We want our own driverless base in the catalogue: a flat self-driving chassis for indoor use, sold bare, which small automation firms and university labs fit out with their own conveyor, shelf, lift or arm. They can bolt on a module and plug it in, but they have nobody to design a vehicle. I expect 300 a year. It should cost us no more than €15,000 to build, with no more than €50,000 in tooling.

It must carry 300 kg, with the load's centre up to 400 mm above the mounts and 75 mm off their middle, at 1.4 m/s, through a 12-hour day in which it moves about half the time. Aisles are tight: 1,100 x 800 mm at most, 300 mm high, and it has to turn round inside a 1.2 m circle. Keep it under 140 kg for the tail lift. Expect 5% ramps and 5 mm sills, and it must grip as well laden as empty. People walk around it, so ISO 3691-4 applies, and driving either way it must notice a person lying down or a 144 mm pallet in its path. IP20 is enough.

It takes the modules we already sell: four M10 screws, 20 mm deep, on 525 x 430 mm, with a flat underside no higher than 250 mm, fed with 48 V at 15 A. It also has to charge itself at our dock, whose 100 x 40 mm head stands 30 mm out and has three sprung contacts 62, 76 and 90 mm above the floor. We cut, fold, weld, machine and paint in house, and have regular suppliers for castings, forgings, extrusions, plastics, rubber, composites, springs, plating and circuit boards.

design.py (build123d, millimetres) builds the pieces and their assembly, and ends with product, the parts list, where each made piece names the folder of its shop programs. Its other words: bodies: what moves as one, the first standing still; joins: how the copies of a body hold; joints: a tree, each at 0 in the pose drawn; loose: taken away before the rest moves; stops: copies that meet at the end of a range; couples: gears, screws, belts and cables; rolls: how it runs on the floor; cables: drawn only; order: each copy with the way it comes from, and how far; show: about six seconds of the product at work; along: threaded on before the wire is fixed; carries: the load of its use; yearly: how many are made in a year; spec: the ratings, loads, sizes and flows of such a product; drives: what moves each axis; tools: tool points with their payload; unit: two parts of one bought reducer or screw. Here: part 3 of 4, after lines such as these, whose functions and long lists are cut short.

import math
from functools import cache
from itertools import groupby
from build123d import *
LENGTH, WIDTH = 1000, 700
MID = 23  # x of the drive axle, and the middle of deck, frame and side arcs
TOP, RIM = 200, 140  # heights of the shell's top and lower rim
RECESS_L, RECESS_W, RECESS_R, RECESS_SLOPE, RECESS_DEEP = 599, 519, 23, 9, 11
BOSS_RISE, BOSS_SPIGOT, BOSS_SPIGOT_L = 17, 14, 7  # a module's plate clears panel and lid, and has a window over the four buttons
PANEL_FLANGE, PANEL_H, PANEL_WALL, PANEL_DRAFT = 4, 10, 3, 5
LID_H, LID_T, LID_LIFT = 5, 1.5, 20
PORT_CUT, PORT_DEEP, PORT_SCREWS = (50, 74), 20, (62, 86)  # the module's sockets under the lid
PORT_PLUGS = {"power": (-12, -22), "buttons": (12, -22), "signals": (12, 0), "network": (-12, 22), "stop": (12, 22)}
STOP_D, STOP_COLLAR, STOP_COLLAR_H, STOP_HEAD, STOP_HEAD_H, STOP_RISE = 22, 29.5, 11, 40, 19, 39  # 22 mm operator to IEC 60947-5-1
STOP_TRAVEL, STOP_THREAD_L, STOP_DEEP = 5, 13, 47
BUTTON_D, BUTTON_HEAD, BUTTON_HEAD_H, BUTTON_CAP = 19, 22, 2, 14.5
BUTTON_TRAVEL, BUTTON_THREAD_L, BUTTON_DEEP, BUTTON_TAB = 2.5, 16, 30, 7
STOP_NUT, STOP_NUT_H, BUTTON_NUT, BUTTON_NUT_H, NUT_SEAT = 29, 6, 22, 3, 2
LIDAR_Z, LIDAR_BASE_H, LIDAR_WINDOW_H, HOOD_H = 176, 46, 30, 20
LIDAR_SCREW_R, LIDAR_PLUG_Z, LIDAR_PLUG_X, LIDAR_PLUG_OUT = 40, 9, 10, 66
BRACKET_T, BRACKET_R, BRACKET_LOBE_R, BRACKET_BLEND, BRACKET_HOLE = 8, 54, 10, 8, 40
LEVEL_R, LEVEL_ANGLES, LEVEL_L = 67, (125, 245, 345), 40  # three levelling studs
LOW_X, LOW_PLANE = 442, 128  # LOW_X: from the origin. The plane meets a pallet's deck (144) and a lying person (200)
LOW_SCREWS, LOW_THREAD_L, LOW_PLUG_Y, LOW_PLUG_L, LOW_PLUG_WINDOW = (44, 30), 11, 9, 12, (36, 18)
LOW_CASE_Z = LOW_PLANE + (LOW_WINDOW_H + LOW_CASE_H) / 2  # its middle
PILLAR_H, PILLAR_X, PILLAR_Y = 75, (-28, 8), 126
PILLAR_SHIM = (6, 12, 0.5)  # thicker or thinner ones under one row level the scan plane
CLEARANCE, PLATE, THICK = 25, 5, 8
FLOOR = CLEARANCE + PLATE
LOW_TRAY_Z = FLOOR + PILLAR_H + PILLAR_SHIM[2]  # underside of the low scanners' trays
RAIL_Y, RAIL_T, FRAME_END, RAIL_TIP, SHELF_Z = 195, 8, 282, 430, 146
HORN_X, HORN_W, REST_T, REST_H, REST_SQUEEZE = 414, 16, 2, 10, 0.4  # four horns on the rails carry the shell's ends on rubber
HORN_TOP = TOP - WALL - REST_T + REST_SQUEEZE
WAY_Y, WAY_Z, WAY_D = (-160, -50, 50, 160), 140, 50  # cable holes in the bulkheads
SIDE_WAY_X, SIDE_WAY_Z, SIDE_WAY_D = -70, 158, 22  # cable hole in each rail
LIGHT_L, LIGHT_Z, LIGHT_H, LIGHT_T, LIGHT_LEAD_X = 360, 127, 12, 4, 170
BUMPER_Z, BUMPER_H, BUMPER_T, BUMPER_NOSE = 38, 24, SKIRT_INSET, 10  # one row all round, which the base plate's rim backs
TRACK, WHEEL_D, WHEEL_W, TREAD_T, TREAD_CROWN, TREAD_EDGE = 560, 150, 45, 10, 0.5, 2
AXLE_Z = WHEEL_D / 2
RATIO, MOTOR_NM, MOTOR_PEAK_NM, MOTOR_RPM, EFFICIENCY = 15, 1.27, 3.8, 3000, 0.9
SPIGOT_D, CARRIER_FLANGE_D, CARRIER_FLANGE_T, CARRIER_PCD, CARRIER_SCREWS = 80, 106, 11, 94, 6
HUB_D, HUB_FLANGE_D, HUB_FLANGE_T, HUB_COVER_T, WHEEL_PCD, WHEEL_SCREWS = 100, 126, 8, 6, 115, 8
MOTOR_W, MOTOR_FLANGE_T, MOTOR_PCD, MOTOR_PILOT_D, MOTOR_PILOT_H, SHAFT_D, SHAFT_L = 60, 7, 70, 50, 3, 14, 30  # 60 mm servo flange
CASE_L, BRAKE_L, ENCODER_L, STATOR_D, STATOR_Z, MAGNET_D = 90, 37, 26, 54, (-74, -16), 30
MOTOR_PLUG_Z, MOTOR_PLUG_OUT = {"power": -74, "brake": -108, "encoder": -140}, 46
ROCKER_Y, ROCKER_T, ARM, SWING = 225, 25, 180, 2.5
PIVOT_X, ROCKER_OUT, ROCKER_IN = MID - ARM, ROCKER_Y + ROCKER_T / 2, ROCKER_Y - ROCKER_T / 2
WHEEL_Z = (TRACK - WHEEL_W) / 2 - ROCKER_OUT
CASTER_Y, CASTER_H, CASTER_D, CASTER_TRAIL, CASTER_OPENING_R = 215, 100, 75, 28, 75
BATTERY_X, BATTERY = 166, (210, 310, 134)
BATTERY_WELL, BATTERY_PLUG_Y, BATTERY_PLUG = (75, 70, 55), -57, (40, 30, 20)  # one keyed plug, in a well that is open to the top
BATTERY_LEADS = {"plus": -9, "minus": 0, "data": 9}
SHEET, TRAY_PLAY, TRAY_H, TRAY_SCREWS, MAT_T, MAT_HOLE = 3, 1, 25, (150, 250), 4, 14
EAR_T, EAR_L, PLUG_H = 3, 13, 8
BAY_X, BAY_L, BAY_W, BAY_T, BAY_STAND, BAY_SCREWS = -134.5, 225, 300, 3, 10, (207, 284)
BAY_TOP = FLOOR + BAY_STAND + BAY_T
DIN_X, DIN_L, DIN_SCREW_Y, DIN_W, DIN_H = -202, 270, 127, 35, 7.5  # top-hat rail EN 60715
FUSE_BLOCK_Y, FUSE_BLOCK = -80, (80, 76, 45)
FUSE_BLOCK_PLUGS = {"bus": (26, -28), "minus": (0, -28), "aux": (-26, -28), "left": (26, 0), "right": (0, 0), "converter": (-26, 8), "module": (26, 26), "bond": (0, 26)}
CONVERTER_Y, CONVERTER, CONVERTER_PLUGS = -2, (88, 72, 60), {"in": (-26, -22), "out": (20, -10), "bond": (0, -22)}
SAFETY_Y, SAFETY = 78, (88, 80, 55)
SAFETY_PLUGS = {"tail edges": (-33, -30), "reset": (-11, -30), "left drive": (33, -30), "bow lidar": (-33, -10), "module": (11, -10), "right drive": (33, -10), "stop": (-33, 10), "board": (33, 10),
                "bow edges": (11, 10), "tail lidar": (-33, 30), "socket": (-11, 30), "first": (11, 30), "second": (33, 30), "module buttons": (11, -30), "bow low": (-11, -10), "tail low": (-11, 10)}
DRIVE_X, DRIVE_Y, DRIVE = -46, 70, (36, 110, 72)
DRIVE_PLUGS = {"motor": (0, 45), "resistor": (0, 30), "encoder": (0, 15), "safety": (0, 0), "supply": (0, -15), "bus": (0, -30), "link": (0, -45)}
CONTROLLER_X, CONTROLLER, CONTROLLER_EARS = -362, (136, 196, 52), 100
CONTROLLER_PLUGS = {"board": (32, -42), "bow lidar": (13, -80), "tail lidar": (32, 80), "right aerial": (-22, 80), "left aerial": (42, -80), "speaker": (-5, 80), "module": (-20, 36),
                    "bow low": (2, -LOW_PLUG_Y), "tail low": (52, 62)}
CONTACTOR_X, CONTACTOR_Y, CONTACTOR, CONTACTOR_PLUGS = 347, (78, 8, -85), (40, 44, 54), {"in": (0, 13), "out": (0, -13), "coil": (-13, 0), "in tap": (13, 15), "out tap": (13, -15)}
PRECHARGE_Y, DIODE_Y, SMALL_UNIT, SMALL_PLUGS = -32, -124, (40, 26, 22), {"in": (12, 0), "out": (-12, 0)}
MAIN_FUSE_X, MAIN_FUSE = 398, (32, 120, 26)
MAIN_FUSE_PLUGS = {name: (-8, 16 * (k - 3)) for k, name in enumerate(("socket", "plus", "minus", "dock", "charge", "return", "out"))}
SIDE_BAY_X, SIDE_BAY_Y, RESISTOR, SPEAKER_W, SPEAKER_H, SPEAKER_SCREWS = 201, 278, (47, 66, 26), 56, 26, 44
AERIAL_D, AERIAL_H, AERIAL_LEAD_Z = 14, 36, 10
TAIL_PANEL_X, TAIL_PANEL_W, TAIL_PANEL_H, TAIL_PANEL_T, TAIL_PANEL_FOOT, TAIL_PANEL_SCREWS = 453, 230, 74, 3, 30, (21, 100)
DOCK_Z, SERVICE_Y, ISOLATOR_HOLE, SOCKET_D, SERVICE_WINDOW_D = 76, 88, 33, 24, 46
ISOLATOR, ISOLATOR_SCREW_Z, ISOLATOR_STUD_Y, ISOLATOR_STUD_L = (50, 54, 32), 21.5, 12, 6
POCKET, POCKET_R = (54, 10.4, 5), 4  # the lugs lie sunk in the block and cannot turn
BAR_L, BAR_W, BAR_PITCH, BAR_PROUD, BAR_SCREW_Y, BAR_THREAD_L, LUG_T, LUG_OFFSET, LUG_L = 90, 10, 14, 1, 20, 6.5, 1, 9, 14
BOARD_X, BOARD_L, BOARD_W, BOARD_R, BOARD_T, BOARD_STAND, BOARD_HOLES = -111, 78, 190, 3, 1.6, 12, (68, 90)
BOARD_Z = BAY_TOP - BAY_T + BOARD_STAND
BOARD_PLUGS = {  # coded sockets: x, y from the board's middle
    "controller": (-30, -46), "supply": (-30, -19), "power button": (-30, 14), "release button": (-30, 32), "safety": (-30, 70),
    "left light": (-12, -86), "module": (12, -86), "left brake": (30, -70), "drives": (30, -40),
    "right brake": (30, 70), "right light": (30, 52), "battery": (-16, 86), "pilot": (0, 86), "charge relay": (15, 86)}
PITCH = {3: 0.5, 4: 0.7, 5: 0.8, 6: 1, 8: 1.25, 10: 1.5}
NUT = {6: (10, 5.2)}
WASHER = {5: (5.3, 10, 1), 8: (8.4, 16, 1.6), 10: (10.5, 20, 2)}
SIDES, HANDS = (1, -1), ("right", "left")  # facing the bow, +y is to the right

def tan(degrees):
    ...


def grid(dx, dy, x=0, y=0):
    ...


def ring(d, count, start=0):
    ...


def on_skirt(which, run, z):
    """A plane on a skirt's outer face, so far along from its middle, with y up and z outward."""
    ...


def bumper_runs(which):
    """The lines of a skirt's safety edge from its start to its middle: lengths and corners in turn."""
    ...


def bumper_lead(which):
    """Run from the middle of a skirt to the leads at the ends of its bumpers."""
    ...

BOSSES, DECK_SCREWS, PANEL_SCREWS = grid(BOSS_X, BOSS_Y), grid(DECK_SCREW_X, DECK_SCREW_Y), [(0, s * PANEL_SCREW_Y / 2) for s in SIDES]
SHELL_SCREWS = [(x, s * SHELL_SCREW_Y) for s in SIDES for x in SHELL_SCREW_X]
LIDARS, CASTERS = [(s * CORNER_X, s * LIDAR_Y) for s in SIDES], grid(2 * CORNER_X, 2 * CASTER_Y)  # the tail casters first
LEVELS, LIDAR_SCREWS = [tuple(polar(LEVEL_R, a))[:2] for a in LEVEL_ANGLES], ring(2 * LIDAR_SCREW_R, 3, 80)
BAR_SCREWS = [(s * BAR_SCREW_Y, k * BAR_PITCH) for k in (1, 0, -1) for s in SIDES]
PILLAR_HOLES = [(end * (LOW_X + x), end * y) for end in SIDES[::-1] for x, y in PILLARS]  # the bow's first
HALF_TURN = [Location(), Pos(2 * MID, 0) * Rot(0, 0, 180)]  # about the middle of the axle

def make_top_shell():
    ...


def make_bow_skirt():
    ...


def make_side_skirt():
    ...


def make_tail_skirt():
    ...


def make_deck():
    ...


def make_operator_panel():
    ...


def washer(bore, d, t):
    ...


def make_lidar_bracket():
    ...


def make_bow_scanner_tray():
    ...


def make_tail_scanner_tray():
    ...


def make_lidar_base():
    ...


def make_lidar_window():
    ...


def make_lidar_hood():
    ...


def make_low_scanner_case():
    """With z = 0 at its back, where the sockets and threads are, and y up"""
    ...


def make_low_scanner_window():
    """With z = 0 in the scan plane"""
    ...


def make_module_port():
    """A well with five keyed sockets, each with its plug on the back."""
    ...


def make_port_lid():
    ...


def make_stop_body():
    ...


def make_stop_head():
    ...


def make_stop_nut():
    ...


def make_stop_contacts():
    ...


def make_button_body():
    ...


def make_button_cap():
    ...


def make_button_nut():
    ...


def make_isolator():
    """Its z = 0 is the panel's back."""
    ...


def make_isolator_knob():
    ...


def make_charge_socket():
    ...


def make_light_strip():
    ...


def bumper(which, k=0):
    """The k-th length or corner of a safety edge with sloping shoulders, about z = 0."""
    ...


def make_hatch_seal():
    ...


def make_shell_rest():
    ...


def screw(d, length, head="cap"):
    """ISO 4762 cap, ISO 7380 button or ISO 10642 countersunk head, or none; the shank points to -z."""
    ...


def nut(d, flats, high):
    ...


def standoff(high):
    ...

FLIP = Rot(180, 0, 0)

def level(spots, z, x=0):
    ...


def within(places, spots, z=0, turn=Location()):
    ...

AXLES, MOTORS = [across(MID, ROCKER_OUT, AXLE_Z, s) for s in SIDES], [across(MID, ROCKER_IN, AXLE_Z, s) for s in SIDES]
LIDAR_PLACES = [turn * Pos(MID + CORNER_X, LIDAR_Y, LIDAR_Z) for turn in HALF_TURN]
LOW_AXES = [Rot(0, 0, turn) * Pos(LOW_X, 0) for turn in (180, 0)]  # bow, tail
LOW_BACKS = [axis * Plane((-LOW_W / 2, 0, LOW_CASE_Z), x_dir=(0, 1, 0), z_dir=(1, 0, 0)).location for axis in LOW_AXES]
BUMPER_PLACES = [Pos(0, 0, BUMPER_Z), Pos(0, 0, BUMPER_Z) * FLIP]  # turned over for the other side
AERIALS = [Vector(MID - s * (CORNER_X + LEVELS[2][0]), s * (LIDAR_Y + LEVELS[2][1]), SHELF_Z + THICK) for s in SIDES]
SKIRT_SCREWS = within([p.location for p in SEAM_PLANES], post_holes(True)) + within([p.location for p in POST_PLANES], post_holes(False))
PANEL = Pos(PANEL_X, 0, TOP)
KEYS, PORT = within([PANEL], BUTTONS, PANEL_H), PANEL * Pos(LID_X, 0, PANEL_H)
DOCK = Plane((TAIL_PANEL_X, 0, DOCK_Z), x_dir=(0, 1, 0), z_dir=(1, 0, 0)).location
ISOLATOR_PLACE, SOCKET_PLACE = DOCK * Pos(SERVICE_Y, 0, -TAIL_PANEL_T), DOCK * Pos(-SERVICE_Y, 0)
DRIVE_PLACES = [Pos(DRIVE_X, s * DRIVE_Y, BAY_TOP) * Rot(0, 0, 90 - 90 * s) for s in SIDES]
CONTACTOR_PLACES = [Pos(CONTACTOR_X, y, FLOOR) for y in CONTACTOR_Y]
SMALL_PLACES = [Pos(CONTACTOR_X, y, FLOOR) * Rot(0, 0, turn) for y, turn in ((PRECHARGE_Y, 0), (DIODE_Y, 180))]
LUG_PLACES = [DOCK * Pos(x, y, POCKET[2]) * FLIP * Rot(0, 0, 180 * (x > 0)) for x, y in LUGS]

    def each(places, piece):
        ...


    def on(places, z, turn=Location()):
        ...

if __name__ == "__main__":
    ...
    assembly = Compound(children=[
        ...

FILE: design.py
        *each(within([DOCK], BAR_SCREWS, POCKET[2] - LUG_T, FLIP), screw(5, 20)),  # Bar screw
        ISOLATOR_PLACE * make_isolator(),  # Isolator-1
        ISOLATOR_PLACE * make_isolator_knob(),  # Isolator knob-1
        *each(within([ISOLATOR_PLACE], [(0, s * ISOLATOR_SCREW_Z) for s in SIDES], TAIL_PANEL_T), screw(4, 8, "button")),  # Isolator screw
        SOCKET_PLACE * make_charge_socket(),  # Charge socket-1
        SOCKET_PLACE * Pos(0, 0, -TAIL_PANEL_T) * FLIP * nut(SOCKET_D, 30, 4),  # Charge socket nut-1
        *each(within(LIDAR_PLACES, LEVELS, SHELF_Z + LEVEL_L - LIDAR_Z), screw(6, LEVEL_L, "rod")),  # Levelling stud
        *each([p for z in (SHELF_Z + THICK - LIDAR_Z, -BRACKET_T - NUT[6][1], 0) for p in within(LIDAR_PLACES, LEVELS, z)], nut(6, *NUT[6])),  # Levelling nut
        *each(LIDAR_PLACES, make_lidar_bracket()),  # Lidar bracket
        *each(LIDAR_PLACES, make_lidar_base()),  # Lidar base
        *each(on(LIDAR_PLACES, LIDAR_BASE_H), make_lidar_window()),  # Lidar window
        *each(on(LIDAR_PLACES, LIDAR_BASE_H + LIDAR_WINDOW_H), make_lidar_hood()),  # Lidar hood
        *each(within(LIDAR_PLACES, LIDAR_SCREWS, -BRACKET_T, FLIP), screw(5, 16)),  # Lidar screw
        *each(level(PILLAR_HOLES, FLOOR), standoff(PILLAR_H)),  # Tray pillar
        *each(level(PILLAR_HOLES, FLOOR + PILLAR_H), washer(*PILLAR_SHIM)),  # Pillar shim
        LOW_AXES[0] * Pos(0, 0, LOW_TRAY_Z) * make_bow_scanner_tray(),  # Bow scanner tray-1
        LOW_AXES[1] * Pos(0, 0, LOW_TRAY_Z) * make_tail_scanner_tray(),  # Tail scanner tray-1
        *each(level(PILLAR_HOLES, LOW_TRAY_Z + SHEET), screw(5, 10, "button")),  # Pillar screw
        *each(LOW_BACKS, make_low_scanner_case()),  # Low scanner case
        *each(on(LOW_AXES, LOW_PLANE), make_low_scanner_window()),  # Low scanner window
        *each(within(LOW_BACKS, grid(*LOW_SCREWS), -SHEET, FLIP), screw(5, 12, "button")),  # Low scanner screw
        Location() * make_bow_skirt(),  # Bow skirt-1
        Location() * make_tail_skirt(),  # Tail skirt-1
        *each(HALF_TURN, make_side_skirt()),  # Side skirt
        *each(SKIRT_SCREWS, screw(4, 10, "button")),  # Skirt screw
        *each(BUMPER_PLACES, bumper("bow", 0)),  # Bow bumper flank
        *each(BUMPER_PLACES, bumper("bow", 1)),  # Bow bumper corner
        BUMPER_PLACES[0] * bumper("bow", 2),  # Bow bumper-1
        *each(BUMPER_PLACES, bumper("tail", 0)),  # Tail bumper flank
        *each(BUMPER_PLACES, bumper("tail", 1)),  # Tail bumper outer corner
        *each(BUMPER_PLACES, bumper("tail", 2)),  # Tail bumper cheek
        *each(BUMPER_PLACES, bumper("tail", 3)),  # Tail bumper inner corner
        BUMPER_PLACES[0] * bumper("tail", 4),  # Tail bumper-1
        *each(on(HALF_TURN, BUMPER_Z), bumper("side")),  # Side bumper
        *each(HALF_TURN, make_light_strip()),  # Light strip
        *each(level(grid(2 * HORN_X, 2 * RAIL_Y), HORN_TOP, MID), make_shell_rest()),  # Shell rest
        Location() * make_top_shell(),  # Top shell-1
        *each(level(SHELL_SCREWS, TOP - RECESS_DEEP, MID), washer(*WASHER[5])),  # Shell washer
        *each(level(SHELL_SCREWS, TOP - RECESS_DEEP + WASHER[5][2], MID), screw(5, 12, "button")),  # Shell screw
        Pos(MID, 0, TOP - RECESS_DEEP) * make_hatch_seal(),  # Hatch seal-1
        Pos(MID, 0, TOP) * make_deck(),  # Deck-1
        *each(level(DECK_SCREWS, TOP, MID), screw(5, 16, "sunk")),  # Deck screw
        PANEL * make_operator_panel(),  # Operator panel-1
        *each(within([PANEL], PANEL_SCREWS, PANEL_FLANGE), screw(5, 10, "sunk")),  # Panel screw
        PORT * make_module_port(),  # Module port-1
        PORT * make_port_lid(),  # Port lid-1
        *each(within([PORT], grid(*PORT_SCREWS), -PANEL_WALL, FLIP), screw(3, 6)),  # Port screw
        KEYS[0] * make_stop_body(),  # Stop button body-1
        KEYS[0] * make_stop_head(),  # Stop button head-1
        KEYS[0] * Pos(0, 0, NUT_SEAT - PANEL_WALL) * make_stop_nut(),  # Stop button nut-1
        KEYS[0] * make_stop_contacts(),  # Stop button contacts-1
        *each(KEYS[1::2], make_button_body()),  # Light button body
        *each(KEYS[1::2], make_button_cap()),  # Light button cap
        KEYS[2] * make_button_body(),  # Grey button body-1
        KEYS[2] * make_button_cap(),  # Grey button cap-1
        *each(on(KEYS[1:], NUT_SEAT - PANEL_WALL), make_button_nut()),  # Button nut
    ])


# ================================================================ Harness
def plugs(place, size, table, z=0):
    return {name: (place * Pos(x, y, z + size[2] + PLUG_H)).position for name, (x, y) in table.items()}


def cable(d, colour, *points, end_on="frame"):
    """A cable along these points, with its corners rounded to a little over three diameters."""
    points = [Vector(p) for p in points]
    ways = [(b - a).normalized() for a, b in zip(points, points[1:])]
    through = [["frame", points[0], ways[0]]]
    for corner, a, b in zip(points[1:], ways, ways[1:]):
        back = 3.3 * d * tan(a.get_angle(b) / 2)
        through += [["frame", corner - a * back, a], ["frame", corner + b * back, b]]
    through.append([end_on, points[-1], ways[-1]])
    if end_on != "frame":  # the last bend rides with the motor, and the loop before it flexes
        through[-2][0] = end_on
        del through[-4:-2]
    return {"d": d, "finish": f"{colour} rubber", "through": [[body, [round(v, 2) for v in p], [round(v, 3) for v in way]] for body, p, way in through]}


def rise(plug, z):
    return [plug, (plug.X, plug.Y, z)]


def drop(plug, z):
    return rise(plug, z)[::-1]


def over(a, b, z, *via):
    """Up from one plug, across at this height, and down to the other."""
    return [*rise(a, z), *[(x, y, z) for x, y in via], *drop(b, z)]


def lead(which, run, z, turn=Location()):
    """From the back of a strip, inward through its skirt."""
    return [(turn * on_skirt(which, run, z).location * Pos(0, 0, -deep)).position for deep in (0, 24)]


def edge(which, end, turn=Location()):
    return lead(which, end * bumper_lead(which), BUMPER_Z, turn)


def rail_way(side, dx, dz, out):
    """Outward through a rail's grommet, so far off its middle."""
    return [(SIDE_WAY_X + dx, side * y, SIDE_WAY_Z + dz) for y in (RAIL_Y - 40, out)]


def lane(y, z, *stations):
    """Along the duct on a rail, and through the bulkheads."""
    return [(x, y, z) for x in stations]


FUSES = plugs(Pos(DIN_X, FUSE_BLOCK_Y, BAY_TOP), FUSE_BLOCK, FUSE_BLOCK_PLUGS, DIN_H)
DCDC = plugs(Pos(DIN_X, CONVERTER_Y, BAY_TOP), CONVERTER, CONVERTER_PLUGS, DIN_H)
RELAY = plugs(Pos(DIN_X, SAFETY_Y, BAY_TOP), SAFETY, SAFETY_PLUGS, DIN_H)
BRAIN = plugs(Pos(CONTROLLER_X, 0, FLOOR), CONTROLLER, CONTROLLER_PLUGS)
MAIN = plugs(Pos(MAIN_FUSE_X, 0, FLOOR), MAIN_FUSE, MAIN_FUSE_PLUGS)
SERVO = [plugs(place, DRIVE, DRIVE_PLUGS) for place in DRIVE_PLACES]
K1, K2, K3 = [plugs(place, CONTACTOR, CONTACTOR_PLUGS) for place in CONTACTOR_PLACES]
IO = {name: Vector(BOARD_X + x, y, BOARD_Z + BOARD_T) for name, (x, y) in BOARD_PLUGS.items()}
PRECHARGE, DIODE = [plugs(place, SMALL_UNIT, SMALL_PLUGS) for place in SMALL_PLACES]
PACK = {name: Vector(BATTERY_X + BATTERY[0] / 2 - BATTERY_WELL[0] + BATTERY_PLUG[0], BATTERY_PLUG_Y + y, WAY_Z) for name, y in BATTERY_LEADS.items()}
MOTOR = [{name: (place * Pos(0, MOTOR_PLUG_OUT, z)).position for name, z in MOTOR_PLUG_Z.items()} for place in MOTORS]
SCANNER = [[(place * Pos(s * LIDAR_PLUG_X, -LIDAR_PLUG_OUT, LIDAR_PLUG_Z)).position for s in SIDES] for place in LIDAR_PLACES]
LOW = [[(place * Pos(s * LOW_PLUG_Y, 0, -LOW_PLUG_L)).position for s in SIDES] for place in LOW_BACKS]
SWITCH = [(ISOLATOR_PLACE * Pos(s * ISOLATOR_STUD_Y, 0, -ISOLATOR[2] - ISOLATOR_STUD_L)).position for s in SIDES]
BARS = [(place * Pos(LUG_OFFSET, 0, LUG_L)).position for place in LUG_PLACES]
SOCKET, INTERLOCK = [(SOCKET_PLACE * Pos(0, y, -28)).position for y in (-3, 6)]
PUSH = [(place * Pos(0, 0, -deep)).position for place, deep in zip(KEYS, (STOP_DEEP, *[BUTTON_DEEP + BUTTON_TAB] * 3))]
MODULE = {name: (PORT * Pos(x, y, -PORT_DEEP - PLUG_H)).position for name, (x, y) in PORT_PLUGS.items()}
WHIPS = [p + Vector(0, -s * AERIAL_D / 2, AERIAL_LEAD_Z) for p, s in zip(AERIALS, SIDES)]

RESISTOR_LEAD, SPEAKER_LEAD = Vector(SIDE_BAY_X, -SIDE_BAY_Y, FLOOR + RESISTOR[2] + PLUG_H), Vector(SIDE_BAY_X, SIDE_BAY_Y, FLOOR + SPEAKER_H)
BOW_WAY, TAIL_WAY = MID - FRAME_END - 15, MID + FRAME_END + 12  # where cables are clear of a bulkhead
RISER_X = MAIN["out"].X  # where they rise clear of the tail scanner's tray
HEAVY, MEDIUM, TWIN, SUPPLY = 6.5, 5.5, 7, 5.5  # single cores of 10 and 6 mm2; multicore cables of 2.5 and 1.25 mm2 a core
DATA, LIGHT, THIN = 5, 4, 3  # data, control and coaxial cable, 0.2 to 0.5 mm2 a core
BOND = 3  # a single core of 1.5 mm2

# Rails
#   48 V: battery (52 Ah, 100 A peak, own protection) > 60 A main fuse > isolator, in 10 mm2. 20 A at the motors' rated load, 60 A for seconds at their peak.
#   48 V drive bus: isolator > two contactors in series > fuse block > servo drives (25 A fuses; 12 A, 36 A peak; one braking resistor) and module port (20 A fuse, for 15 A drawn for long).
#     The first contactor closes alone and charges the bus through 22 ohm across the second (2.5 A at most); the second closes 0.5 s later.
#   48 V auxiliary: isolator > fuse block (10 A fuse) > converter.
#   24 V, 10 A: converter > IO board, with a fuse for each branch > controller; lights and drive logic; module signals; safety controller, which feeds the four scanners.
#     The converter's output minus is bonded to the fuse block's minus bar, so that the 24 V and 48 V rails share one return.
#   24 V safe, 2 A: safety controller > each contactor's coil, each drive's safe torque off, and the brakes, which have no other feed.
#   5 V, 1 A: step-down module on the IO board > its processor and CAN transceiver.
#   Charge: outer bars (30 A) > charge relay > 40 A fuse. The dock's own 24 V on the middle bar pulls the relay in, so a flat pack charges too.
#     The coil's current returns to the minus bar of the dock by the IO board's ground and that bond.
#     Or hand socket (15 A) > diode, which keeps its contacts dead > 20 A fuse. Either charger wakes the pack.
# Loads and inputs
#   Each motor: its servo drive, by a 4 x 1.5 mm2 cable. Each encoder: its servo drive, which passes the count on to the safety controller. Each brake: the IO board.
#   The safety controller reads the stop button (2 NC), four scanners (2 OSSD each), two 8k2 loops of safety edges, the module's stop loop and the hand socket's interlock.
#   Every stop is made by the motors (SS1): a line in each drive's safety cable starts a ramp of 1.2 m/s2, 16 N m a wheel laden; pack or braking resistor takes the 0.5 kJ.
#     At standstill the brakes are set and the torque goes off. The brakes stop a moving robot only if the supply fails or the encoders leave the ramp for 0.1 s.
#     A 22 V clamp on each coil lets them close in 20 ms. At each start the motors push against the set brakes, and under 75% of their torque the robot stays disarmed.
#   Protective stop, by a scanner: the contactors stay in, the module keeps its 48 V, and the robot goes on by itself 2 s after the field is clear.
#   Emergency stop, by the stop button, the module's loop or an edge: after the ramp the contactors drop and the module's safe contacts open. So they do while the hand charger is in.
#     A reset arms it again, and only while both contactors' mirror contacts show them open. A bridging plug closes the module's loop while none is fitted.
#   The lidars scan all round above the shell, and the low scanners ahead and astern at 128. The safety controller picks their fields by the speed that it measures:
#     1.8 m at 1.57 m/s, for 0.2 m to react and 1.0 m of ramp, or 1.5 m in all on worn brakes. On slopes the speed is held to 1 m/s in the same field.
#   The edges switch 5 before the shell touches, which is enough at 0.03 m/s (4 to stop). The safety controller holds the robot to that wherever a low scanner's field is cut back, as at the dock.
#     It holds turns on the spot to 0.057 rad/s, which is 0.03 m/s at the corners.
#   Each loop of edges runs through the lengths and corners of one end and then along one side, where it ends in its resistor.
#   Release button: hold to run, and only an input of the safety controller. That opens the brakes for pushing if the button is pressed anew at standstill, with the torque off,
#     and sets them when it is let go, when a stop button or an edge is pressed, or above 0.3 m/s. With a flat pack the hand charger gives the supply.
#   RUN: the IO board's high-side output to the safety controller. Low or broken, it parks the robot on its brakes.
#   Power button: the battery's on/off key input, by way of the IO board's copper. Off, the pack's own switch leaves every rail dead.
#   A module repeats the panel's buttons: stop, reset and release reach the safety controller through the port, and the power key the IO board.
#   Scanners and module (Ethernet), aerials, speaker: controller.
#   CAN: controller > IO board > left drive > right drive, with stubs from the IO board to battery and module port. Each of the board's four CAN sockets has a dual TVS.
CABLES = [
    cable(HEAVY, "red", PACK["plus"], (365, PACK["plus"].Y, WAY_Z), *drop(MAIN["plus"], WAY_Z)),
    cable(HEAVY, "black", PACK["minus"], (350, PACK["minus"].Y, WAY_Z), *drop(MAIN["minus"], WAY_Z)),
    cable(HEAVY, "red", *rise(MAIN["out"], 150), *[(RISER_X, SWITCH[0].Y, z) for z in (150, DOCK_Z)], SWITCH[0]),
    cable(HEAVY, "red", SWITCH[1], *[(RISER_X, SWITCH[1].Y, z) for z in (DOCK_Z, 122)], *drop(K1["in"], 122)),
    cable(HEAVY, "red", *over(K1["out"], K2["in"], 120)),
    cable(HEAVY, "red", *rise(K2["out"], 120), (330, -60, 120), *lane(-166, 147, 330, FUSES["bus"].X), *drop(FUSES["bus"], 147)),
    cable(HEAVY, "black", *rise(MAIN["return"], 153), (372, -10, 153), (378, -100, 155), *lane(-166, 133, 378, FUSES["minus"].X), *drop(FUSES["minus"], 133)),
    cable(MEDIUM, "red", *rise(K1["in tap"], 150), (356, -60, 150), *lane(-174, 140, 355, FUSES["aux"].X), *drop(FUSES["aux"], 140)),
    cable(THIN, "red", *over(K2["in tap"], PRECHARGE["in"], 120)),
    cable(THIN, "red", *over(K2["out tap"], PRECHARGE["out"], 105)),
    cable(TWIN, "orange", *over(FUSES["left"], SERVO[1]["supply"], 150)),
    cable(TWIN, "orange", *over(FUSES["right"], SERVO[0]["supply"], 175)),
    cable(SUPPLY, "orange", *over(FUSES["converter"], DCDC["in"], 150)),
    cable(SUPPLY, "orange", *over(DCDC["out"], IO["supply"], 138)),
    cable(BOND, "black", *over(DCDC["bond"], FUSES["bond"], 129)),
    cable(MEDIUM, "red", BARS[0], (426, BARS[0].Y, BARS[0].Z), (405, -72, BARS[0].Z), (378, -72, 116), *drop(K3["in"], 116)),
    cable(MEDIUM, "red", *over(K3["out"], MAIN["charge"], 128)),
    cable(MEDIUM, "black", BARS[2], *[(425, BARS[2].Y, z) for z in (BARS[2].Z, 99)], *drop(MAIN["dock"], 99)),
    cable(TWIN, "orange", SOCKET, *[(RISER_X, SOCKET.Y, z) for z in (SOCKET.Z, 124)], *drop(DIODE["in"], 124)),
    cable(TWIN, "orange", *over(DIODE["out"], MAIN["socket"], 135)),
    *[cable(TWIN, "orange", *over(servo["motor"], motor["power"], 165), end_on=f"{hand} rocker") for hand, servo, motor in zip(HANDS, SERVO, MOTOR)],
    *[cable(DATA, "green", *over(servo["encoder"], motor["encoder"], 156), end_on=f"{hand} rocker") for hand, servo, motor in zip(HANDS, SERVO, MOTOR)],
    *[cable(LIGHT, "grey", *over(IO[f"{hand} brake"], motor["brake"], 160), end_on=f"{hand} rocker") for hand, motor in zip(HANDS, MOTOR)],
    *[cable(DATA, "yellow", *over(RELAY[f"{hand} drive"], servo["safety"], 163)) for hand, servo in zip(HANDS, SERVO)],
    cable(SUPPLY, "orange", *rise(SERVO[1]["resistor"], 142), (SIDE_WAY_X + 4, -125, 150), *rail_way(-1, 4, 0, 245), (130, -250, 168), *drop(RESISTOR_LEAD, 168)),
    cable(DATA, "purple", *over(IO["drives"], SERVO[1]["bus"], 141)),
    cable(DATA, "purple", *over(SERVO[1]["link"], SERVO[0]["link"], 141)),
    cable(SUPPLY, "grey", *rise(IO["controller"], 135), (BOW_WAY, -45, 135), *drop(BRAIN["board"], 135)),
    cable(DATA, "yellow", *rise(RELAY["bow lidar"], 145), (BOW_WAY - 15, 58, 145), (SCANNER[1][1].X, -110, SCANNER[1][1].Z), SCANNER[1][1]),
    cable(DATA, "green", *rise(BRAIN["bow lidar"], SCANNER[1][0].Z), SCANNER[1][0]),
    cable(DATA, "green", *rise(BRAIN["tail lidar"], 152), *lane(171, 152, -282, 325), (345, 140, SCANNER[0][1].Z), (SCANNER[0][1].X, 140, SCANNER[0][1].Z), SCANNER[0][1]),
    cable(DATA, "yellow", *rise(RELAY["tail lidar"], 152), *lane(165, 152, RELAY["tail lidar"].X, 317), (340, 118, SCANNER[0][0].Z), (SCANNER[0][0].X, 118, SCANNER[0][0].Z), SCANNER[0][0]),
    cable(DATA, "yellow", *rise(RELAY["bow low"], 134), *lane(50, 134, -232, -305), *[(-345, y, LOW_CASE_Z) for y in (50, LOW[0][1].Y)], LOW[0][1]),
    cable(DATA, "green", *rise(BRAIN["bow low"], LOW_CASE_Z), LOW[0][0]),
    cable(DATA, "yellow", *rise(RELAY["tail low"], 156), (-205, 130, 156), *lane(166, 146.5, -180, 322), (347, 151, 146.5), *[(364, y, LOW_CASE_Z) for y in (110, LOW[1][1].Y)], LOW[1][1]),
    cable(DATA, "green", *rise(BRAIN["tail low"], 140), (-310, 130, 140), *lane(175, 146.5, -282, 325), (354, 158, 146.5), *[(372, y, LOW_CASE_Z) for y in (110, LOW[1][0].Y)], LOW[1][0]),
    cable(LIGHT, "purple", *rise(IO["battery"], 140), *lane(166, 140, IO["battery"].X, 322), (322, PACK["data"].Y, WAY_Z), PACK["data"]),
    cable(THIN, "white", *rise(IO["pilot"], 133), *lane(172, 133, IO["pilot"].X, 370), (373, 40, 133), (373, 40, DOCK_Z), (410, 40, DOCK_Z), (434, BARS[1].Y, DOCK_Z), BARS[1]),
    cable(THIN, "grey", *rise(IO["charge relay"], 133), *lane(166, 133, IO["charge relay"].X, TAIL_WAY), (314, -30, 110), *drop(K3["coil"], 110)),
    cable(LIGHT, "yellow", *rise(RELAY["first"], 140), *lane(178, 140, RELAY["first"].X, 355), *drop(K1["coil"], 128)),
    cable(LIGHT, "yellow", *rise(RELAY["second"], 140), *lane(172, 140, RELAY["second"].X, 330), (328, 120, 140), *drop(K2["coil"], 155)),
    cable(THIN, "yellow", *rise(RELAY["socket"], 133), *lane(178, 133, RELAY["socket"].X, 380), (380, 40, 133), *[(x, y, INTERLOCK.Z) for x, y in ((380, 40), (408, 40), (408, INTERLOCK.Y))], INTERLOCK),
    cable(DATA, "yellow", *over(RELAY["board"], IO["safety"], 132)),
    cable(THIN, "yellow", *rise(RELAY["bow edges"], 160), *rail_way(1, -3, -3, 255), (-240, 275, 150), *edge("bow", -1)[::-1]),
    cable(THIN, "yellow", *rise(RELAY["tail edges"], 135), (-150, 0, 135), *rail_way(-1, -3, -3, 255), (-50, -250, 175), (285, -250, 175), *edge("tail", -1)[::-1]),
    *[cable(THIN, "yellow", *edge(which, 1), *edge("side", -1, turn)[::-1]) for which, turn in zip(("tail", "bow"), HALF_TURN)],
    # The panel's leads hang in loops, so that it lifts out far enough to be unplugged
    cable(LIGHT, "yellow", *over(PUSH[0], RELAY["stop"], 148, (-180, 58), (-180, 108))),
    cable(THIN, "yellow", *over(PUSH[1], RELAY["reset"], 155, (-170, -10), (-160, 38))),
    cable(THIN, "grey", *over(PUSH[2], IO["release button"], 135, (-115, -45))),
    cable(THIN, "grey", *over(PUSH[3], IO["power button"], 155, (-120, -35))),
    cable(TWIN, "orange", *over(MODULE["power"], FUSES["module"], 146, (-95, 50), (-105, -35))),
    cable(DATA, "grey", *over(MODULE["signals"], IO["module"], 162, (-105, -20), (-85, -50))),
    cable(DATA, "green", *rise(MODULE["network"], 165), (-215, 65, 165), *lane(36, 145, -235), *drop(BRAIN["module"], 145)),
    cable(LIGHT, "yellow", *over(MODULE["stop"], RELAY["module"], 168, (-110, 110))),
    cable(THIN, "yellow", *over(MODULE["buttons"], RELAY["module buttons"], 157, (-90, -10), (-120, 22))),
    *[cable(THIN, "white", *rise(IO[f"{hand} light"], 170), *rail_way(s, -3, 3, 280), *lead("side", s * LIGHT_LEAD_X, LIGHT_Z + LIGHT_H / 2, turn)[::-1]) for hand, s, turn in zip(HANDS, SIDES, HALF_TURN)],
    cable(THIN, "black", WHIPS[0], (WHIPS[0].X, 170, WHIPS[0].Z), *drop(BRAIN["right aerial"], WHIPS[0].Z)),
    cable(THIN, "black", WHIPS[1], (WHIPS[1].X, -150, WHIPS[1].Z), (410, -150, 133), *lane(-178, 133, 385, -280), *drop(BRAIN["left aerial"], 133)),
    cable(THIN, "white", *over(BRAIN["speaker"], SPEAKER_LEAD, 165, (-285, 140), (-285, 245), (130, 245))),
]


# ================================================================ Product
def copies(name, *numbers):
    """Names of copies: those numbers, where a range stands for all in it."""
    return [f"{name}-{k}" for n in numbers for k in ([n] if isinstance(n, int) else n)]


def share(name, count, k=0):
    """The k-th lot of so many copies."""
    return copies(name, range(k * count + 1, (k + 1) * count + 1))


def put(names, way, travel):
    return {"put": [names] if isinstance(names, str) else names, "from": list(way), "travel": travel}


def group(name, first, *steps):
    return {"group": name, "steps": [{"put": [first] if isinstance(first, str) else first}, *steps]}


def made(name, material, finish, **more):
    return {name: {"folder": name.lower().replace(" ", "_"), "material": material, "finish": finish, **more}}


def bought(name, material, finish, grams, threads=(), **more):
    return {"bought": name, "material": material, "finish": finish, "grams": grams, **({"threads": list(threads)} if threads else {}), **more}


def thread(d, start, end, spots=((0, 0),), male=False, pitch=None):
    return [{"male": male, "d": d, "pitch": pitch or PITCH[d], "from": [x, y, start], "to": [x, y, end]} for x, y in spots]


ABOVE, BELOW, BOW, TAIL = (0, 0, 1), (0, 0, -1), (-1, 0, 0), (1, 0, 0)
STEEL, FRAME_STEEL, FRAME_PAINT, WHITE = "mild steel S235", "structural steel S355", "#33363b paint", "#e9e7e5 plastic"
REDUCER = f"planetary hub reducer {RATIO}:1, two stages, 60 N m, 100 mm hub, for a 60 mm servo flange"
SERVO_MOTOR = "brushless servo motor 48 V 400 W 3000 rpm, 60 mm flange, with 24 V 1.5 N m spring brake and 2500-line encoder"
CASTER = "twin-wheel swivel castor 75 polyurethane, top plate 100 x 85, 100 high, 200 kg"
LIDAR = "safety laser scanner 275 degrees, PL d, 3 m protective field, 2 OSSD outputs, 30 m range data by Ethernet, 24 V 10 W"
LOW_SCANNER = "compact safety laser scanner 80 x 80, PL d, 3 m protective field, 2 OSSD outputs, range data by Ethernet, 24 V 4 W"
STOP = "emergency stop button 22 mm, 40 mm head, twist release, 2 NC"
PORT_UNIT = "flush panel interface 96 x 72 with push-on lid: sockets for 48 V 20 A, signals, Ethernet, reset and release buttons, and the stop circuit, in and out"
BUTTON = "panel push button 19 mm, momentary, flush, 5 A"
ISOLATOR_UNIT, SOCKET_UNIT = "rotary battery isolator switch 60 V 100 A", "panel charging socket M24, 2 poles and 2 interlock contacts, 60 V 20 A"
CONTACTOR_UNIT = "DC contactor 60 V 100 A, 24 V 2 W coil with suppressor, NC mirror contact"
EDGE = "self-adhesive safety edge 24 x 14, switching at 3 mm, for an 8k2 loop, with a lead or socket at each end"
EDGE_CORNER = "self-adhesive corner piece for a safety edge 24 x 14, moulded to shape round its own contacts, with a plug at each end"
EDGE_GRAMS = 0.22  # a millimetre
BUMPERS = {"bow": ("Bow bumper flank", "Bow bumper corner", "Bow bumper"), "side": ("Side bumper",),
           "tail": ("Tail bumper flank", "Tail bumper outer corner", "Tail bumper cheek", "Tail bumper inner corner", "Tail bumper")}
BUTTON_THREAD = thread(BUTTON_D, 0, -BUTTON_THREAD_L, male=True, pitch=1)
WELDED_PIECES = ("Base plate", "Side rail", "Bulkhead", "Top frame", "Caster pad", "Sensor shelf", "Pivot boss", "Pivot web", "Deck post", "Skirt post", "Rocker", "Rocker hub", "Bogie pad")
BUTTON_PARTS = [("Light button body-1", "Light button cap-1"), ("Grey button body-1", "Grey button cap-1"), ("Light button body-2", "Light button cap-2")]
BUTTON_JOINTS = ("reset button", "release button", "power button")


def drive_module(k, hand, s):
    """Bench assembly of one bogie, and its way into the frame."""
    n, out, inward = k + 1, (0, s, 0), (0, -s, 0)
    reducer = [f"Reducer {part}-{n}" for part in ("carrier", "hub", "sun", "seal")] + share("Hub bearing inner ring", 2, k) + share("Hub bearing outer ring", 2, k)
    motor = [f"Motor {part}-{n}" for part in ("case", "stator", "rotor", "brake", "encoder")] + share("Motor bearing inner ring", 2, k) + share("Motor bearing outer ring", 2, k)
    return [group(f"{hand} wheel", f"Wheel rim-{n}", {"put": [f"Tyre-{n}"], "in_place": "poured"}),  # as melt, injected round the grooved, knurled and primed rim
            group(f"{hand} drive", f"Rocker-{n}", put(f"Rocker hub-{n}", out, 35), put(f"Bogie pad-{n}", BELOW, 20), put(f"Pivot bush-{2 * k + 1}", out, 20), put(f"Pivot bush-{2 * k + 2}", inward, 20),
                  put(reducer, out, 40), put(share("Reducer screw", CARRIER_SCREWS, k), inward, 45), put(motor, inward, 45), put(share("Motor screw", 4, k), inward, 25),
                  put(f"@{hand} wheel", out, 60), put(share("Wheel screw", WHEEL_SCREWS, k), out, 60)),
            put(f"Pivot pin-{n}", inward, 125), put(f"Pin set screw-{n}", ABOVE, 20),
            put(f"@{hand} drive", out, 300), put(f"Pivot shim-{n}", out, 15), put(f"Circlip-{n}", out, 15)]


def lidar_mount(k):
    return [group(f"lidar {k + 1}", [f"Lidar {part}-{k + 1}" for part in ("base", "window", "hood")], put(f"Lidar bracket-{k + 1}", BELOW, 20), put(share("Lidar screw", 3, k), BELOW, 25)),
            put(f"@lidar {k + 1}", ABOVE, 60)]


def low_scanner(k, end):
    return [group(f"{end.lower()} scanner", f"{end} scanner tray-1", put([f"Low scanner {part}-{k + 1}" for part in ("case", "window")], (BOW, TAIL)[k], 85), put(share("Low scanner screw", 4, k), (TAIL, BOW)[k], 20)),
            put(f"@{end.lower()} scanner", ABOVE, 100)]


def end_skirt(which, way):
    """The edge is plugged together from the middle outward, and stuck on its skirt."""
    *outer, middle = BUMPERS[which]
    plugging = [put(f"{name}-{n}", (-(run % 1).X, -s * (run % 1).Y, 0), 15) for name, run in list(zip(outer, bumper_runs(which)))[::-1] for n, s in enumerate(SIDES, 1)]
    return [group(f"{which} edge", f"{middle}-1", *plugging), group(f"{which} skirt", f"{which.title()} skirt-1", put(f"@{which} edge", way, 20)), put(f"@{which} skirt", way, 60)]


product = {
    "name": "Mobile robot chassis, 300 kg",
    "yearly": 300,
    "pieces": {
        **made("Top shell", "ABS", WHITE), **made("Bow skirt", "ABS", WHITE), **made("Side skirt", "ABS", WHITE), **made("Tail skirt", "ABS", WHITE),
        **made("Deck", "aluminium 6061-T6", "#e9e7e5 paint"),
        **made("Mounting boss", "free-cutting steel 11SMnPb30", "nickel"),
        **made("Operator panel", "PC-ABS", "#33312d plastic"),
        **{name: piece for each_name in WELDED_PIECES for name, piece in made(each_name, FRAME_STEEL, FRAME_PAINT).items()},
        **made("Seam post", STEEL, "zinc steel"),
        **made("Pivot pin", "alloy steel 42CrMo4", "steel"),
        **made("Wheel rim", "aluminium 6061-T6", "black anodised aluminium"),
        **made("Tyre", "TPU", "#d9581e rubber"),
        **made("Lidar bracket", "aluminium 6061-T6", "anodised aluminium"),
        **made("Bow scanner tray", "aluminium 5052-H32", "#141416 paint"), **made("Tail scanner tray", "aluminium 5052-H32", "#141416 paint"),
        **made("Battery tray", STEEL, "zinc steel"), **made("Battery strap", STEEL, "zinc steel"), **made("Tail panel", STEEL, FRAME_PAINT),
        **made("Battery mat", "rubber EPDM", "black rubber"), **made("Strap pad", "foam", "black foam"),  # both from self-adhesive sheet
        **made("Electronics plate", "aluminium 5052-H32", "aluminium"),
        **made("IO board", "FR4", "green"),
        **made("Contact block", "acetal (POM)", "black plastic"),
        **made("Contact bar", "copper", "silver"), **made("Contact sleeve", "brass C360", "tin"),
        "Reducer carrier": bought(REDUCER, "steel", "blackened steel", 1450, thread(6, 0, CARRIER_FLANGE_T, ring(CARRIER_PCD, CARRIER_SCREWS)) + thread(5, -ROCKER_T, 12 - ROCKER_T, ring(MOTOR_PCD, 4, 45))),
        "Reducer hub": bought(REDUCER, "steel", "blackened steel", 1150, thread(5, WHEEL_Z, WHEEL_Z - HUB_FLANGE_T, ring(WHEEL_PCD, WHEEL_SCREWS))),
        "Reducer sun": bought(REDUCER, "steel", "steel", 170),
        "Reducer seal": bought(REDUCER, "rubber NBR", "black rubber", 25),
        "Hub bearing inner ring": bought(REDUCER, "bearing steel 100Cr6", "steel", 70),
        "Hub bearing outer ring": bought(REDUCER, "bearing steel 100Cr6", "steel", 65),
        "Motor case": bought(SERVO_MOTOR, "aluminium", "black paint", 330),
        "Motor stator": bought(SERVO_MOTOR, "electrical steel", "copper", 620),
        "Motor rotor": bought(SERVO_MOTOR, "steel", "steel", 380),
        "Motor brake": bought(SERVO_MOTOR, "steel", "dark grey paint", 400),
        "Motor encoder": bought(SERVO_MOTOR, "aluminium", "black plastic", 100),
        "Motor bearing inner ring": bought(SERVO_MOTOR, "bearing steel 100Cr6", "steel", 20),
        "Motor bearing outer ring": bought(SERVO_MOTOR, "bearing steel 100Cr6", "steel", 25),
        "Caster plate": bought(CASTER, "steel", "zinc steel", 500),
        "Caster fork": bought(CASTER, "steel", "zinc steel", 560),
        "Caster wheel": bought(CASTER, "rubber", "#d9581e rubber", 210),
        "Pivot bush": bought("flanged sintered bush 20 x 26 x 15, flange 32 x 3", "sintered bronze SINT-A50, oil-soaked", "bronze, brass-coloured", 27),
        "Pivot shim": bought("shim ring DIN 988 20 x 28 x 1", "spring steel", "steel", 2.4),
        "Pillar shim": bought("shim ring DIN 988 6 x 12 x 0.5", "spring steel", "steel", 0.3),
        "Circlip": bought("shaft circlip DIN 471 20 x 1.2, groove 19 x 1.3", "spring steel", "blackened spring steel", 1.3, flexible=True),
        "Bump buffer": bought("rubber stop buffer 25 x 30, M6 stud", "rubber", "black rubber", 22, thread(6, 0, THICK - 1, male=True)),
        "Nose buffer": bought("polyurethane stop buffer 25 x 15, 80 Shore A, M6 stud", "rubber", "black rubber", 14, thread(6, 0, THICK - 1, male=True)),
        "Low scanner case": bought(LOW_SCANNER, "aluminium", "#141416 paint", 500, thread(5, 0, LOW_THREAD_L, grid(*LOW_SCREWS))),
        "Low scanner window": bought(LOW_SCANNER, "PC", "#101014 plastic", 100),
        "Lidar base": bought(LIDAR, "aluminium", "#141416 paint", 620, thread(5, 0, 11, LIDAR_SCREWS)),
        "Lidar window": bought(LIDAR, "PC", "#101014 plastic", 90),
        "Lidar hood": bought(LIDAR, "PC", "#29292b plastic", 90),
        "Module port": bought(PORT_UNIT, "PC", "black plastic", 85, thread(3, 0, LID_H - LID_T, grid(*PORT_SCREWS))),
        "Port lid": bought(PORT_UNIT, "PC", "#38352f plastic", 14),
        "Stop button body": bought(STOP, "pa6", "black plastic", 14, thread(STOP_D, -STOP_THREAD_L, -0.5, male=True, pitch=1.5)),
        "Stop button head": bought(STOP, "pa6", "#ee2024 plastic", 14),
        "Stop button nut": bought(STOP, "pa6", "grey plastic", 4, thread(STOP_D, -NUT_SEAT, -NUT_SEAT - STOP_NUT_H, pitch=1.5)),
        "Stop button contacts": bought(STOP, "pa6", "grey plastic", 28),
        "Light button body": bought(BUTTON, "stainless steel 304", "#f1ead8 paint", 22, BUTTON_THREAD),
        "Light button cap": bought(BUTTON, "stainless steel 304", "#f1ead8 paint", 3.6),
        "Grey button body": bought(BUTTON, "stainless steel 304", "#b3ada4 paint", 22, BUTTON_THREAD),
        "Grey button cap": bought(BUTTON, "stainless steel 304", "#b3ada4 paint", 3.6),
        "Button nut": bought("hexagon panel nut M19 x 1, 22 across flats", "nickel brass", "nickel", 4, thread(BUTTON_D, -NUT_SEAT, -NUT_SEAT - BUTTON_NUT_H, pitch=1)),
        "Battery": bought("lithium battery pack 48 V 52 Ah, with protection board (BMS), thermistors, CAN, on/off key input and one keyed plug", "steel", "#2a4f8f paint", 19500),
        "Controller": bought("navigation controller with computer, gyroscope and Wi-Fi, fanless, 24 V 30 W", "aluminium", "anodised aluminium", 1500),
        "Servo drive": bought("servo drive 48 V 12 A, 36 A peak, CANopen, with brake chopper, quick-stop input, safe torque off and encoder output", "aluminium", "#25272b paint", 450),
        "Converter": bought("DIN rail DC/DC converter 48 V to 24 V 10 A", "aluminium", "aluminium", 650),
        "Safety relay": bought("configurable safety controller for top-hat rail, PL e, 24 V: inputs for contacts, OSSD, 8k2 edges and two encoders, stop ramp and speed monitoring, 6 safe and 6 signal outputs", "PA6 V0", "yellow plastic", 450),
        "Fuse block": bought("DIN rail fuse block 58 V: 2 x 25 A, 20 A, 10 A, with minus bar", "PA6 V0", "grey plastic", 220),
        "Main fuse": bought("fuse box 58 V with minus bar: 60 A main, 40 A dock, 20 A hand socket", "PA6 V0", "black plastic", 220),
        "Drive contactor": bought(CONTACTOR_UNIT, "PA6 V0", "black plastic", 220),
        "Charge relay": bought(CONTACTOR_UNIT, "PA6 V0", "black plastic", 220),
        "Precharge resistor": bought("precharge resistor 22 ohm 50 W in an aluminium case", "aluminium", "gold anodised aluminium", 45),
        "Charge diode": bought("ideal diode module 60 V 30 A", "aluminium", "black anodised aluminium", 45),
        "Braking resistor": bought("braking resistor 3.9 ohm 100 W in an aluminium case", "aluminium", "gold anodised aluminium", 130),
        "Speaker": bought("loudspeaker 56 mm 8 ohm 5 W", "steel", "black paint", 90),
        "Aerial": bought("Wi-Fi stub antenna 2.4 and 5 GHz, M6 stud", "ABS", "black plastic", 20, thread(6, 0, 1 - THICK, male=True)),
        "Isolator": bought(ISOLATOR_UNIT, "PA6 V0", "black plastic", 170, thread(4, 0, -8, [(0, s * ISOLATOR_SCREW_Z) for s in SIDES])),
        "Isolator knob": bought(ISOLATOR_UNIT, "PA6", "red plastic", 15),
        "Charge socket": bought(SOCKET_UNIT, "zinc", "nickel", 60, thread(SOCKET_D, 0, -12, male=True, pitch=1)),
        "Charge socket nut": bought(SOCKET_UNIT, "brass", "nickel", 10, thread(SOCKET_D, 0, 4, pitch=1)),
        "Cable lug": bought("right-angled ring terminal M5, 6 mm2", "copper", "tin", 4),
        "Pilot lug": bought("right-angled ring terminal M5, 0.2 to 0.5 mm2", "copper", "tin", 2),
        "DIN rail": bought("DIN rail 35 x 7.5 EN 60715, 270 long", "steel", "zinc steel", 95),
        "Cable duct": bought("self-adhesive slotted cable duct 30 x 28, 290 long", "PVC", "grey plastic", 42),
        "Bulkhead grommet": bought("rubber grommet for a 50 mm hole, 5 mm panel", "rubber", "black rubber", 8),
        "Rail grommet": bought("rubber grommet for a 22 mm hole, 8 mm panel", "rubber", "black rubber", 3),
        "Shell rest": bought("self-adhesive rubber edge trim for 8 mm plate, 16 long", "rubber EPDM", "black rubber", 1),
        "Light strip": bought("self-adhesive LED light strip 24 V 4 W, 360 long", "silicone", "#58b6ff plastic", 22),
        **{name: bought(f"{EDGE_CORNER}, {(run % 0).get_angle(run % 1):.0f} degrees" if k % 2 else f"{EDGE}, {run.length:.0f} long", "rubber", "#e2e0de rubber", round(EDGE_GRAMS * run.length) + 2)
           for which, names in BUMPERS.items() for k, (name, run) in enumerate(zip(names, bumper_runs(which)))},
        "Hatch seal": bought("self-adhesive closed-cell foam strip 8 x 7", "foam", "black foam", 15),
        "Plate standoff": bought("male-female hexagon standoff M5 x 10 + 5, 8 across flats", "brass", "brass", 4, thread(5, 0, -PLATE, male=True) + thread(5, BAY_STAND, BAY_STAND - 8)),
        "Tray pillar": bought("male-female hexagon standoff M5 x 75 + 5, 8 across flats", "steel", "zinc steel", 32, thread(5, 0, -PLATE, male=True) + thread(5, PILLAR_H, PILLAR_H - 8)),
        **{name: {"bought": size, "finish": "nickel"} for name, size in {"Deck screw": "ISO10642 M5x16", "Panel screw": "ISO10642 M5x10"}.items()},
        **{name: {"bought": size} for name, size in {
            "Boss washer": "ISO7089 M10", "Boss screw": "ISO4762 M10x16", "Caster screw": "ISO4762 M8x16", "Pin set screw": "ISO4026 M6x10", "Reducer screw": "ISO4762 M6x35",
            "Motor screw": "ISO4762 M5x16", "Wheel screw": "ISO4762 M5x45", "Post screw": "ISO4762 M5x10", "Battery screw": "ISO7380 M5x8", "Plate screw": "ISO4762 M5x8",
            "Clinch nut": "CLINCH M4", "Board standoff": "STANDOFF M3x12", "Board screw": "ISO4762 M3x6", "Drive screw": "ISO4762 M4x10", "DIN rail screw": "ISO7380 M4x8",
            "Unit screw": "ISO4762 M4x8", "Block screw": "ISO4762 M4x12", "Bar screw": "ISO4762 M5x20", "Bar washer": "ISO7089 M5", "Isolator screw": "ISO7380 M4x8", "Levelling stud": "ROD M6x40",
            "Levelling nut": "ISO4032 M6", "Lidar screw": "ISO4762 M5x16", "Skirt screw": "ISO7380 M4x10", "Shell washer": "ISO7089 M5", "Shell screw": "ISO7380 M5x12",
            "Port screw": "ISO4762 M3x6", "Caster washer": "ISO7089 M8", "Pillar screw": "ISO7380 M5x10", "Low scanner screw": "ISO7380 M5x12"}.items()},
    },
    "bodies": {
        "frame": ["Base plate-1"],
        **{name: parts for k, hand in enumerate(HANDS) for name, parts in {
            f"{hand} rocker": [f"{part}-{k + 1}" for part in ("Rocker", "Rocker hub", "Bogie pad", "Reducer carrier", "Motor case", "Motor stator", "Motor brake", "Motor encoder")]
            + share("Pivot bush", 2, k) + share("Hub bearing inner ring", 2, k) + share("Motor bearing outer ring", 2, k) + share("Reducer screw", CARRIER_SCREWS, k) + share("Motor screw", 4, k)
            + [f"Caster plate-{k + 3}"] + share("Caster washer", 4, k + 2) + share("Caster screw", 4, k + 2),
            f"{hand} wheel": [f"{part}-{k + 1}" for part in ("Wheel rim", "Tyre", "Reducer hub", "Reducer seal")] + share("Hub bearing outer ring", 2, k) + share("Wheel screw", WHEEL_SCREWS, k),
            f"{hand} rotor": [f"Motor rotor-{k + 1}", f"Reducer sun-{k + 1}"] + share("Motor bearing inner ring", 2, k)}.items()},
        **{f"caster {k + 1} fork": [f"Caster fork-{k + 1}"] for k in range(4)},
        **{f"caster {k + 1} wheels": share("Caster wheel", 2, k) for k in range(4)},  # each wheel of a pair turns by itself
        "stop button": ["Stop button head-1"],
        **{name: [cap] for name, (_, cap) in zip(BUTTON_JOINTS, BUTTON_PARTS)},
        "isolator knob": ["Isolator knob-1"],
        "port lid": ["Port lid-1"],
    },
    "joins": [
        # MIG fillet welds, stitched, in a jig; the pivot bosses are then reamed, and the frame is powder coated as one
        *[[name, "Base plate-1", "weld"] for piece, count in (("Side rail", 2), ("Bulkhead", 2), ("Pivot web", 2), ("Skirt post", 4)) for name in share(piece, count)],
        *[[name, "Top frame-1", "weld"] for piece, count in (("Side rail", 2), ("Bulkhead", 2), ("Deck post", 4)) for name in share(piece, count)],
        *[[wall, rail, "weld"] for wall in share("Bulkhead", 2) for rail in share("Side rail", 2)],
        *[[f"Caster pad-{n}", other, "weld"] for n in (1, 2) for other in (f"Side rail-{n}", "Bulkhead-1")],
        *[[f"Sensor shelf-{k + 1}", f"Side rail-{k % 2 + 1}", "weld"] for k in range(4)],
        *[[f"Pivot boss-{n}", f"{other}-{n}", "weld"] for n in (1, 2) for other in ("Side rail", "Pivot web")],
        # Each rocker is welded in a jig too; its hub is then bored, and it is powder coated
        *[[f"{part}-{n}", f"Rocker-{n}", "weld"] for n in (1, 2) for part in ("Rocker hub", "Bogie pad")],
        *[[bush, f"Rocker hub-{k + 1}", "press"] for k in range(2) for bush in share("Pivot bush", 2, k)],
        *[[f"Tyre-{n}", f"Wheel rim-{n}", "overmould"] for n in (1, 2)],
        *[[name, "Electronics plate-1", "press"] for name in share("Clinch nut", 6) + share("Board standoff", 6)],
        *[[f"{name}-1", "DIN rail-1", "snap"] for name in ("Fuse block", "Converter", "Safety relay")],
        *[[f"{part}-{n}", f"{other}-{n}", "glue"] for n in (1, 2) for part, other in (("Cable duct", "Side rail"), ("Light strip", "Side skirt"), ("Side bumper", "Side skirt"))],
        *[[copy, f"{which.title()} skirt-1", "glue"] for which in ("bow", "tail") for name in BUMPERS[which] for copy in share(name, 1 if name == BUMPERS[which][-1] else 2)],
        *[[f"Shell rest-{k + 1}", f"Side rail-{k % 2 + 1}", "glue"] for k in range(4)],
        ["Hatch seal-1", "Top shell-1", "glue"], ["Strap pad-1", "Battery strap-1", "glue"], ["Battery mat-1", "Battery tray-1", "glue"],
    ],
    "joints": [
        # A flat floor holds a rocker at 0; its swing lets the drive wheel stand 11.5 above or below the casters' line; the foot of a 5% slope asks 9
        *[joint for hand, s in zip(HANDS, SIDES) for joint in (
            {"name": f"{hand} rocker", "type": "hinge", "on": "frame", "moves": f"{hand} rocker", "at": [PIVOT_X, s * ROCKER_Y, AXLE_Z], "axis": [0, -1, 0], "range": [-SWING, SWING]},
            {"name": f"{hand} wheel", "type": "hinge", "on": f"{hand} rocker", "moves": f"{hand} wheel", "at": [MID, s * TRACK / 2, AXLE_Z], "axis": [0, -1, 0]},
            {"name": f"{hand} rotor", "type": "hinge", "on": f"{hand} rocker", "moves": f"{hand} rotor", "at": [MID, s * (ROCKER_IN - CASE_L / 2), AXLE_Z], "axis": [0, -1, 0]})],
        *[joint for k, (x, y) in enumerate(CASTERS, 1) for joint in (
            {"name": f"caster {k} swivel", "type": "hinge", "on": f"{HANDS[k - 3]} rocker" if x < 0 else "frame", "moves": f"caster {k} fork", "at": [MID + x, y, CASTER_H - 14], "axis": [0, 0, 1]},
            {"name": f"caster {k} roll", "type": "hinge", "on": f"caster {k} fork", "moves": f"caster {k} wheels", "at": [MID + x + CASTER_TRAIL, y, CASTER_D / 2], "axis": [0, -1, 0]})],
        *[{"name": name, "type": "slide", "on": "frame", "moves": name, "at": list(place.position), "axis": [0, 0, -1], "range": [0, travel]}
          for name, place, travel in zip(("stop button", *BUTTON_JOINTS), KEYS, (STOP_TRAVEL, *[BUTTON_TRAVEL] * 3))],
        {"name": "isolator", "type": "hinge", "on": "frame", "moves": "isolator knob", "at": list(ISOLATOR_PLACE.position), "axis": [1, 0, 0], "range": [0, 90]},
        {"name": "port lid", "type": "slide", "on": "frame", "moves": "port lid", "at": list(PORT.position), "axis": [0, 0, 1], "range": [0, LID_LIFT], "loose": True},
    ],
    "stops": [{"joint": f"{hand} rocker", "at": at, "between": [f"Rocker-{n}", f"{stop} buffer-{n}"]} for n, hand in enumerate(HANDS, 1) for at, stop in ((SWING, "Bump"), (-SWING, "Nose"))],
    "couples": [{"follows": f"{hand} rotor", "drive": f"{hand} wheel", "ratio": -RATIO, "between": [f"Reducer sun-{n}", f"Reducer hub-{n}"], "unit": True} for n, hand in enumerate(HANDS, 1)],
    "drives": [{"joint": f"{hand} wheel", "by": [f"Motor stator-{n}", f"Motor rotor-{n}"], "rated": round(MOTOR_NM * RATIO * EFFICIENCY), "peak": round(MOTOR_PEAK_NM * RATIO * EFFICIENCY),
                "speed": MOTOR_RPM * 6 / RATIO, "brake": True} for n, hand in enumerate(HANDS, 1)],
    "rolls": {"along": [-1, 0, 0], "wheels": [[f"{hand} wheel", f"Tyre-{n}"] for n, hand in enumerate(HANDS, 1)] + [[f"caster {k + 1} roll", *share("Caster wheel", 2, k)] for k in range(4)]},
    "tools": [{"on": "Top frame-1", "at": [MID, 0, TOP + BOSS_RISE], "payload_kg": 300}],  # the middle of a module's underside; the top frame takes its load through the four bosses
    "carries": [{"on": share("Mounting boss", 4), "newtons": 2950}],
    "spec": {"size": [LENGTH, WIDTH, None], "grams": 120000, "volts": 48, "ip": 20, "run_hours": 12},
    "cables": CABLES,
    # The screws of drive modules, casters and bosses and the pins' set screws get threadlocker, and the harness is plugged in before the skirts
    "order": [
        {"put": ["Base plate-1"]},
        put(share("Side rail", 2), ABOVE, 20),
        *[step for n, s in enumerate(SIDES, 1) for step in (put(f"Pivot boss-{n}", (0, s, 0), 60), put(f"Pivot web-{n}", (0, -s, 0), 20))],
        put(share("Bulkhead", 2), ABOVE, 160), put(share("Caster pad", 2), TAIL, 170), put(share("Sensor shelf", 4), ABOVE, 55),
        put("Top frame-1", ABOVE, 20), put(share("Deck post", 4), ABOVE, 20), put(share("Skirt post", 4), ABOVE, 20),
        put(share("Mounting boss", 4), ABOVE, 20), put(share("Boss washer", 4), BELOW, 160), put(share("Boss screw", 4), BELOW, 170),
        put(share("Bump buffer", 2) + share("Nose buffer", 2), BELOW, 15),

        put(share("Bulkhead grommet", 4, 0), BOW, 15), put(share("Bulkhead grommet", 4, 1), TAIL, 15), put("Rail grommet-1", (0, 1, 0), 15), put("Rail grommet-2", (0, -1, 0), 15),
        *[step for k, (hand, s) in enumerate(zip(HANDS, SIDES)) for step in drive_module(k, hand, s)],
        *[put([f"Caster plate-{k + 1}", f"Caster fork-{k + 1}", *share("Caster wheel", 2, k)], BELOW, 85) for k in range(4)], put(share("Caster washer", 16), BELOW, 100), put(share("Caster screw", 16), BELOW, 100),
        group("electronics", "Electronics plate-1", put(share("Clinch nut", 6) + share("Board standoff", 6), BELOW, 20), put("DIN rail-1", ABOVE, 15), put(share("DIN rail screw", 2), ABOVE, 15),
              put(["Fuse block-1", "Converter-1", "Safety relay-1"], ABOVE, 15),
              put("IO board-1", ABOVE, 15), put(share("Board screw", 6), ABOVE, 15), put(share("Servo drive", 2), ABOVE, 15), put(share("Drive screw", 4), ABOVE, 85)),
        put(share("Plate standoff", 4), ABOVE, 15), put("@electronics", ABOVE, 170),
        put(["Controller-1", "Main fuse-1", "Charge relay-1", "Precharge resistor-1", "Charge diode-1", *share("Drive contactor", 2)], ABOVE, 165),
        *[{"put": [name], "path": [[0, 0, 105], [0, s * 120, 0]]} for name, s in zip(("Speaker-1", "Braking resistor-1"), SIDES)],
        put(copies("Unit screw", range(1, 7), range(13, 23)), ABOVE, 165),
        *[{"put": names, "path": [[0, 0, 115], [0, s * 130, 0]]} for names, s in zip((copies("Unit screw", range(9, 13)), copies("Unit screw", 7, 8)), SIDES)],
        group("contacts", "Contact block-1", put(share("Contact bar", 3), TAIL, 15), put(share("Contact sleeve", 3), BOW, 25), put([*share("Cable lug", 2), "Pilot lug-1", *share("Bar washer", 3)], BOW, 15), put(share("Bar screw", 6), BOW, 35)),
        group("tail panel", "Tail panel-1", put("@contacts", TAIL, 25), put(share("Block screw", 2), BOW, 20), put(["Isolator-1", "Isolator knob-1"], BOW, 40), put(share("Isolator screw", 2), TAIL, 15),
              put("Charge socket-1", TAIL, 40), put("Charge socket nut-1", BOW, 35)),
        put("@tail panel", ABOVE, 110), put(share("Plate screw", 6), ABOVE, 100),
        put("Battery tray-1", ABOVE, 165), put(share("Battery screw", 4), ABOVE, 15), put("Battery mat-1", ABOVE, 165),
        *[{"put": [f"Cable duct-{n}"], "path": [[0, -s * 60, 0], [0, 0, 70]]} for n, s in enumerate(SIDES, 1)], put("Battery-1", ABOVE, 165),
        group("strap", "Battery strap-1", put("Strap pad-1", BELOW, 15)), {"put": ["@strap"], "path": [[0, 0, 40], [-3, 0, 0], [0, 0, 125]]}, put(copies("Battery screw", 5, 6), ABOVE, 15),
        put(share("Aerial", 2), ABOVE, 15), put(share("Levelling stud", 6), ABOVE, 15), put(share("Levelling nut", 6, 0), ABOVE, 40), put(share("Levelling nut", 6, 1), ABOVE, 30),
        *lidar_mount(0), *lidar_mount(1), put(share("Levelling nut", 6, 2), ABOVE, 20),
        put(share("Tray pillar", 8), ABOVE, 15), put(share("Pillar shim", 8), ABOVE, 15), *low_scanner(0, "Bow"), *low_scanner(1, "Tail"), put(share("Pillar screw", 8), ABOVE, 95),
        put(share("Seam post", 8), ABOVE, 20), put(share("Post screw", 16), ABOVE, 20),
        *end_skirt("bow", BOW), *end_skirt("tail", TAIL),
        *[step for n, s in enumerate(SIDES, 1) for step in (group(f"side skirt {n}", f"Side skirt-{n}", put([f"Light strip-{n}", f"Side bumper-{n}"], (0, s, 0), 20)), put(f"@side skirt {n}", (0, s, 0), 60))],
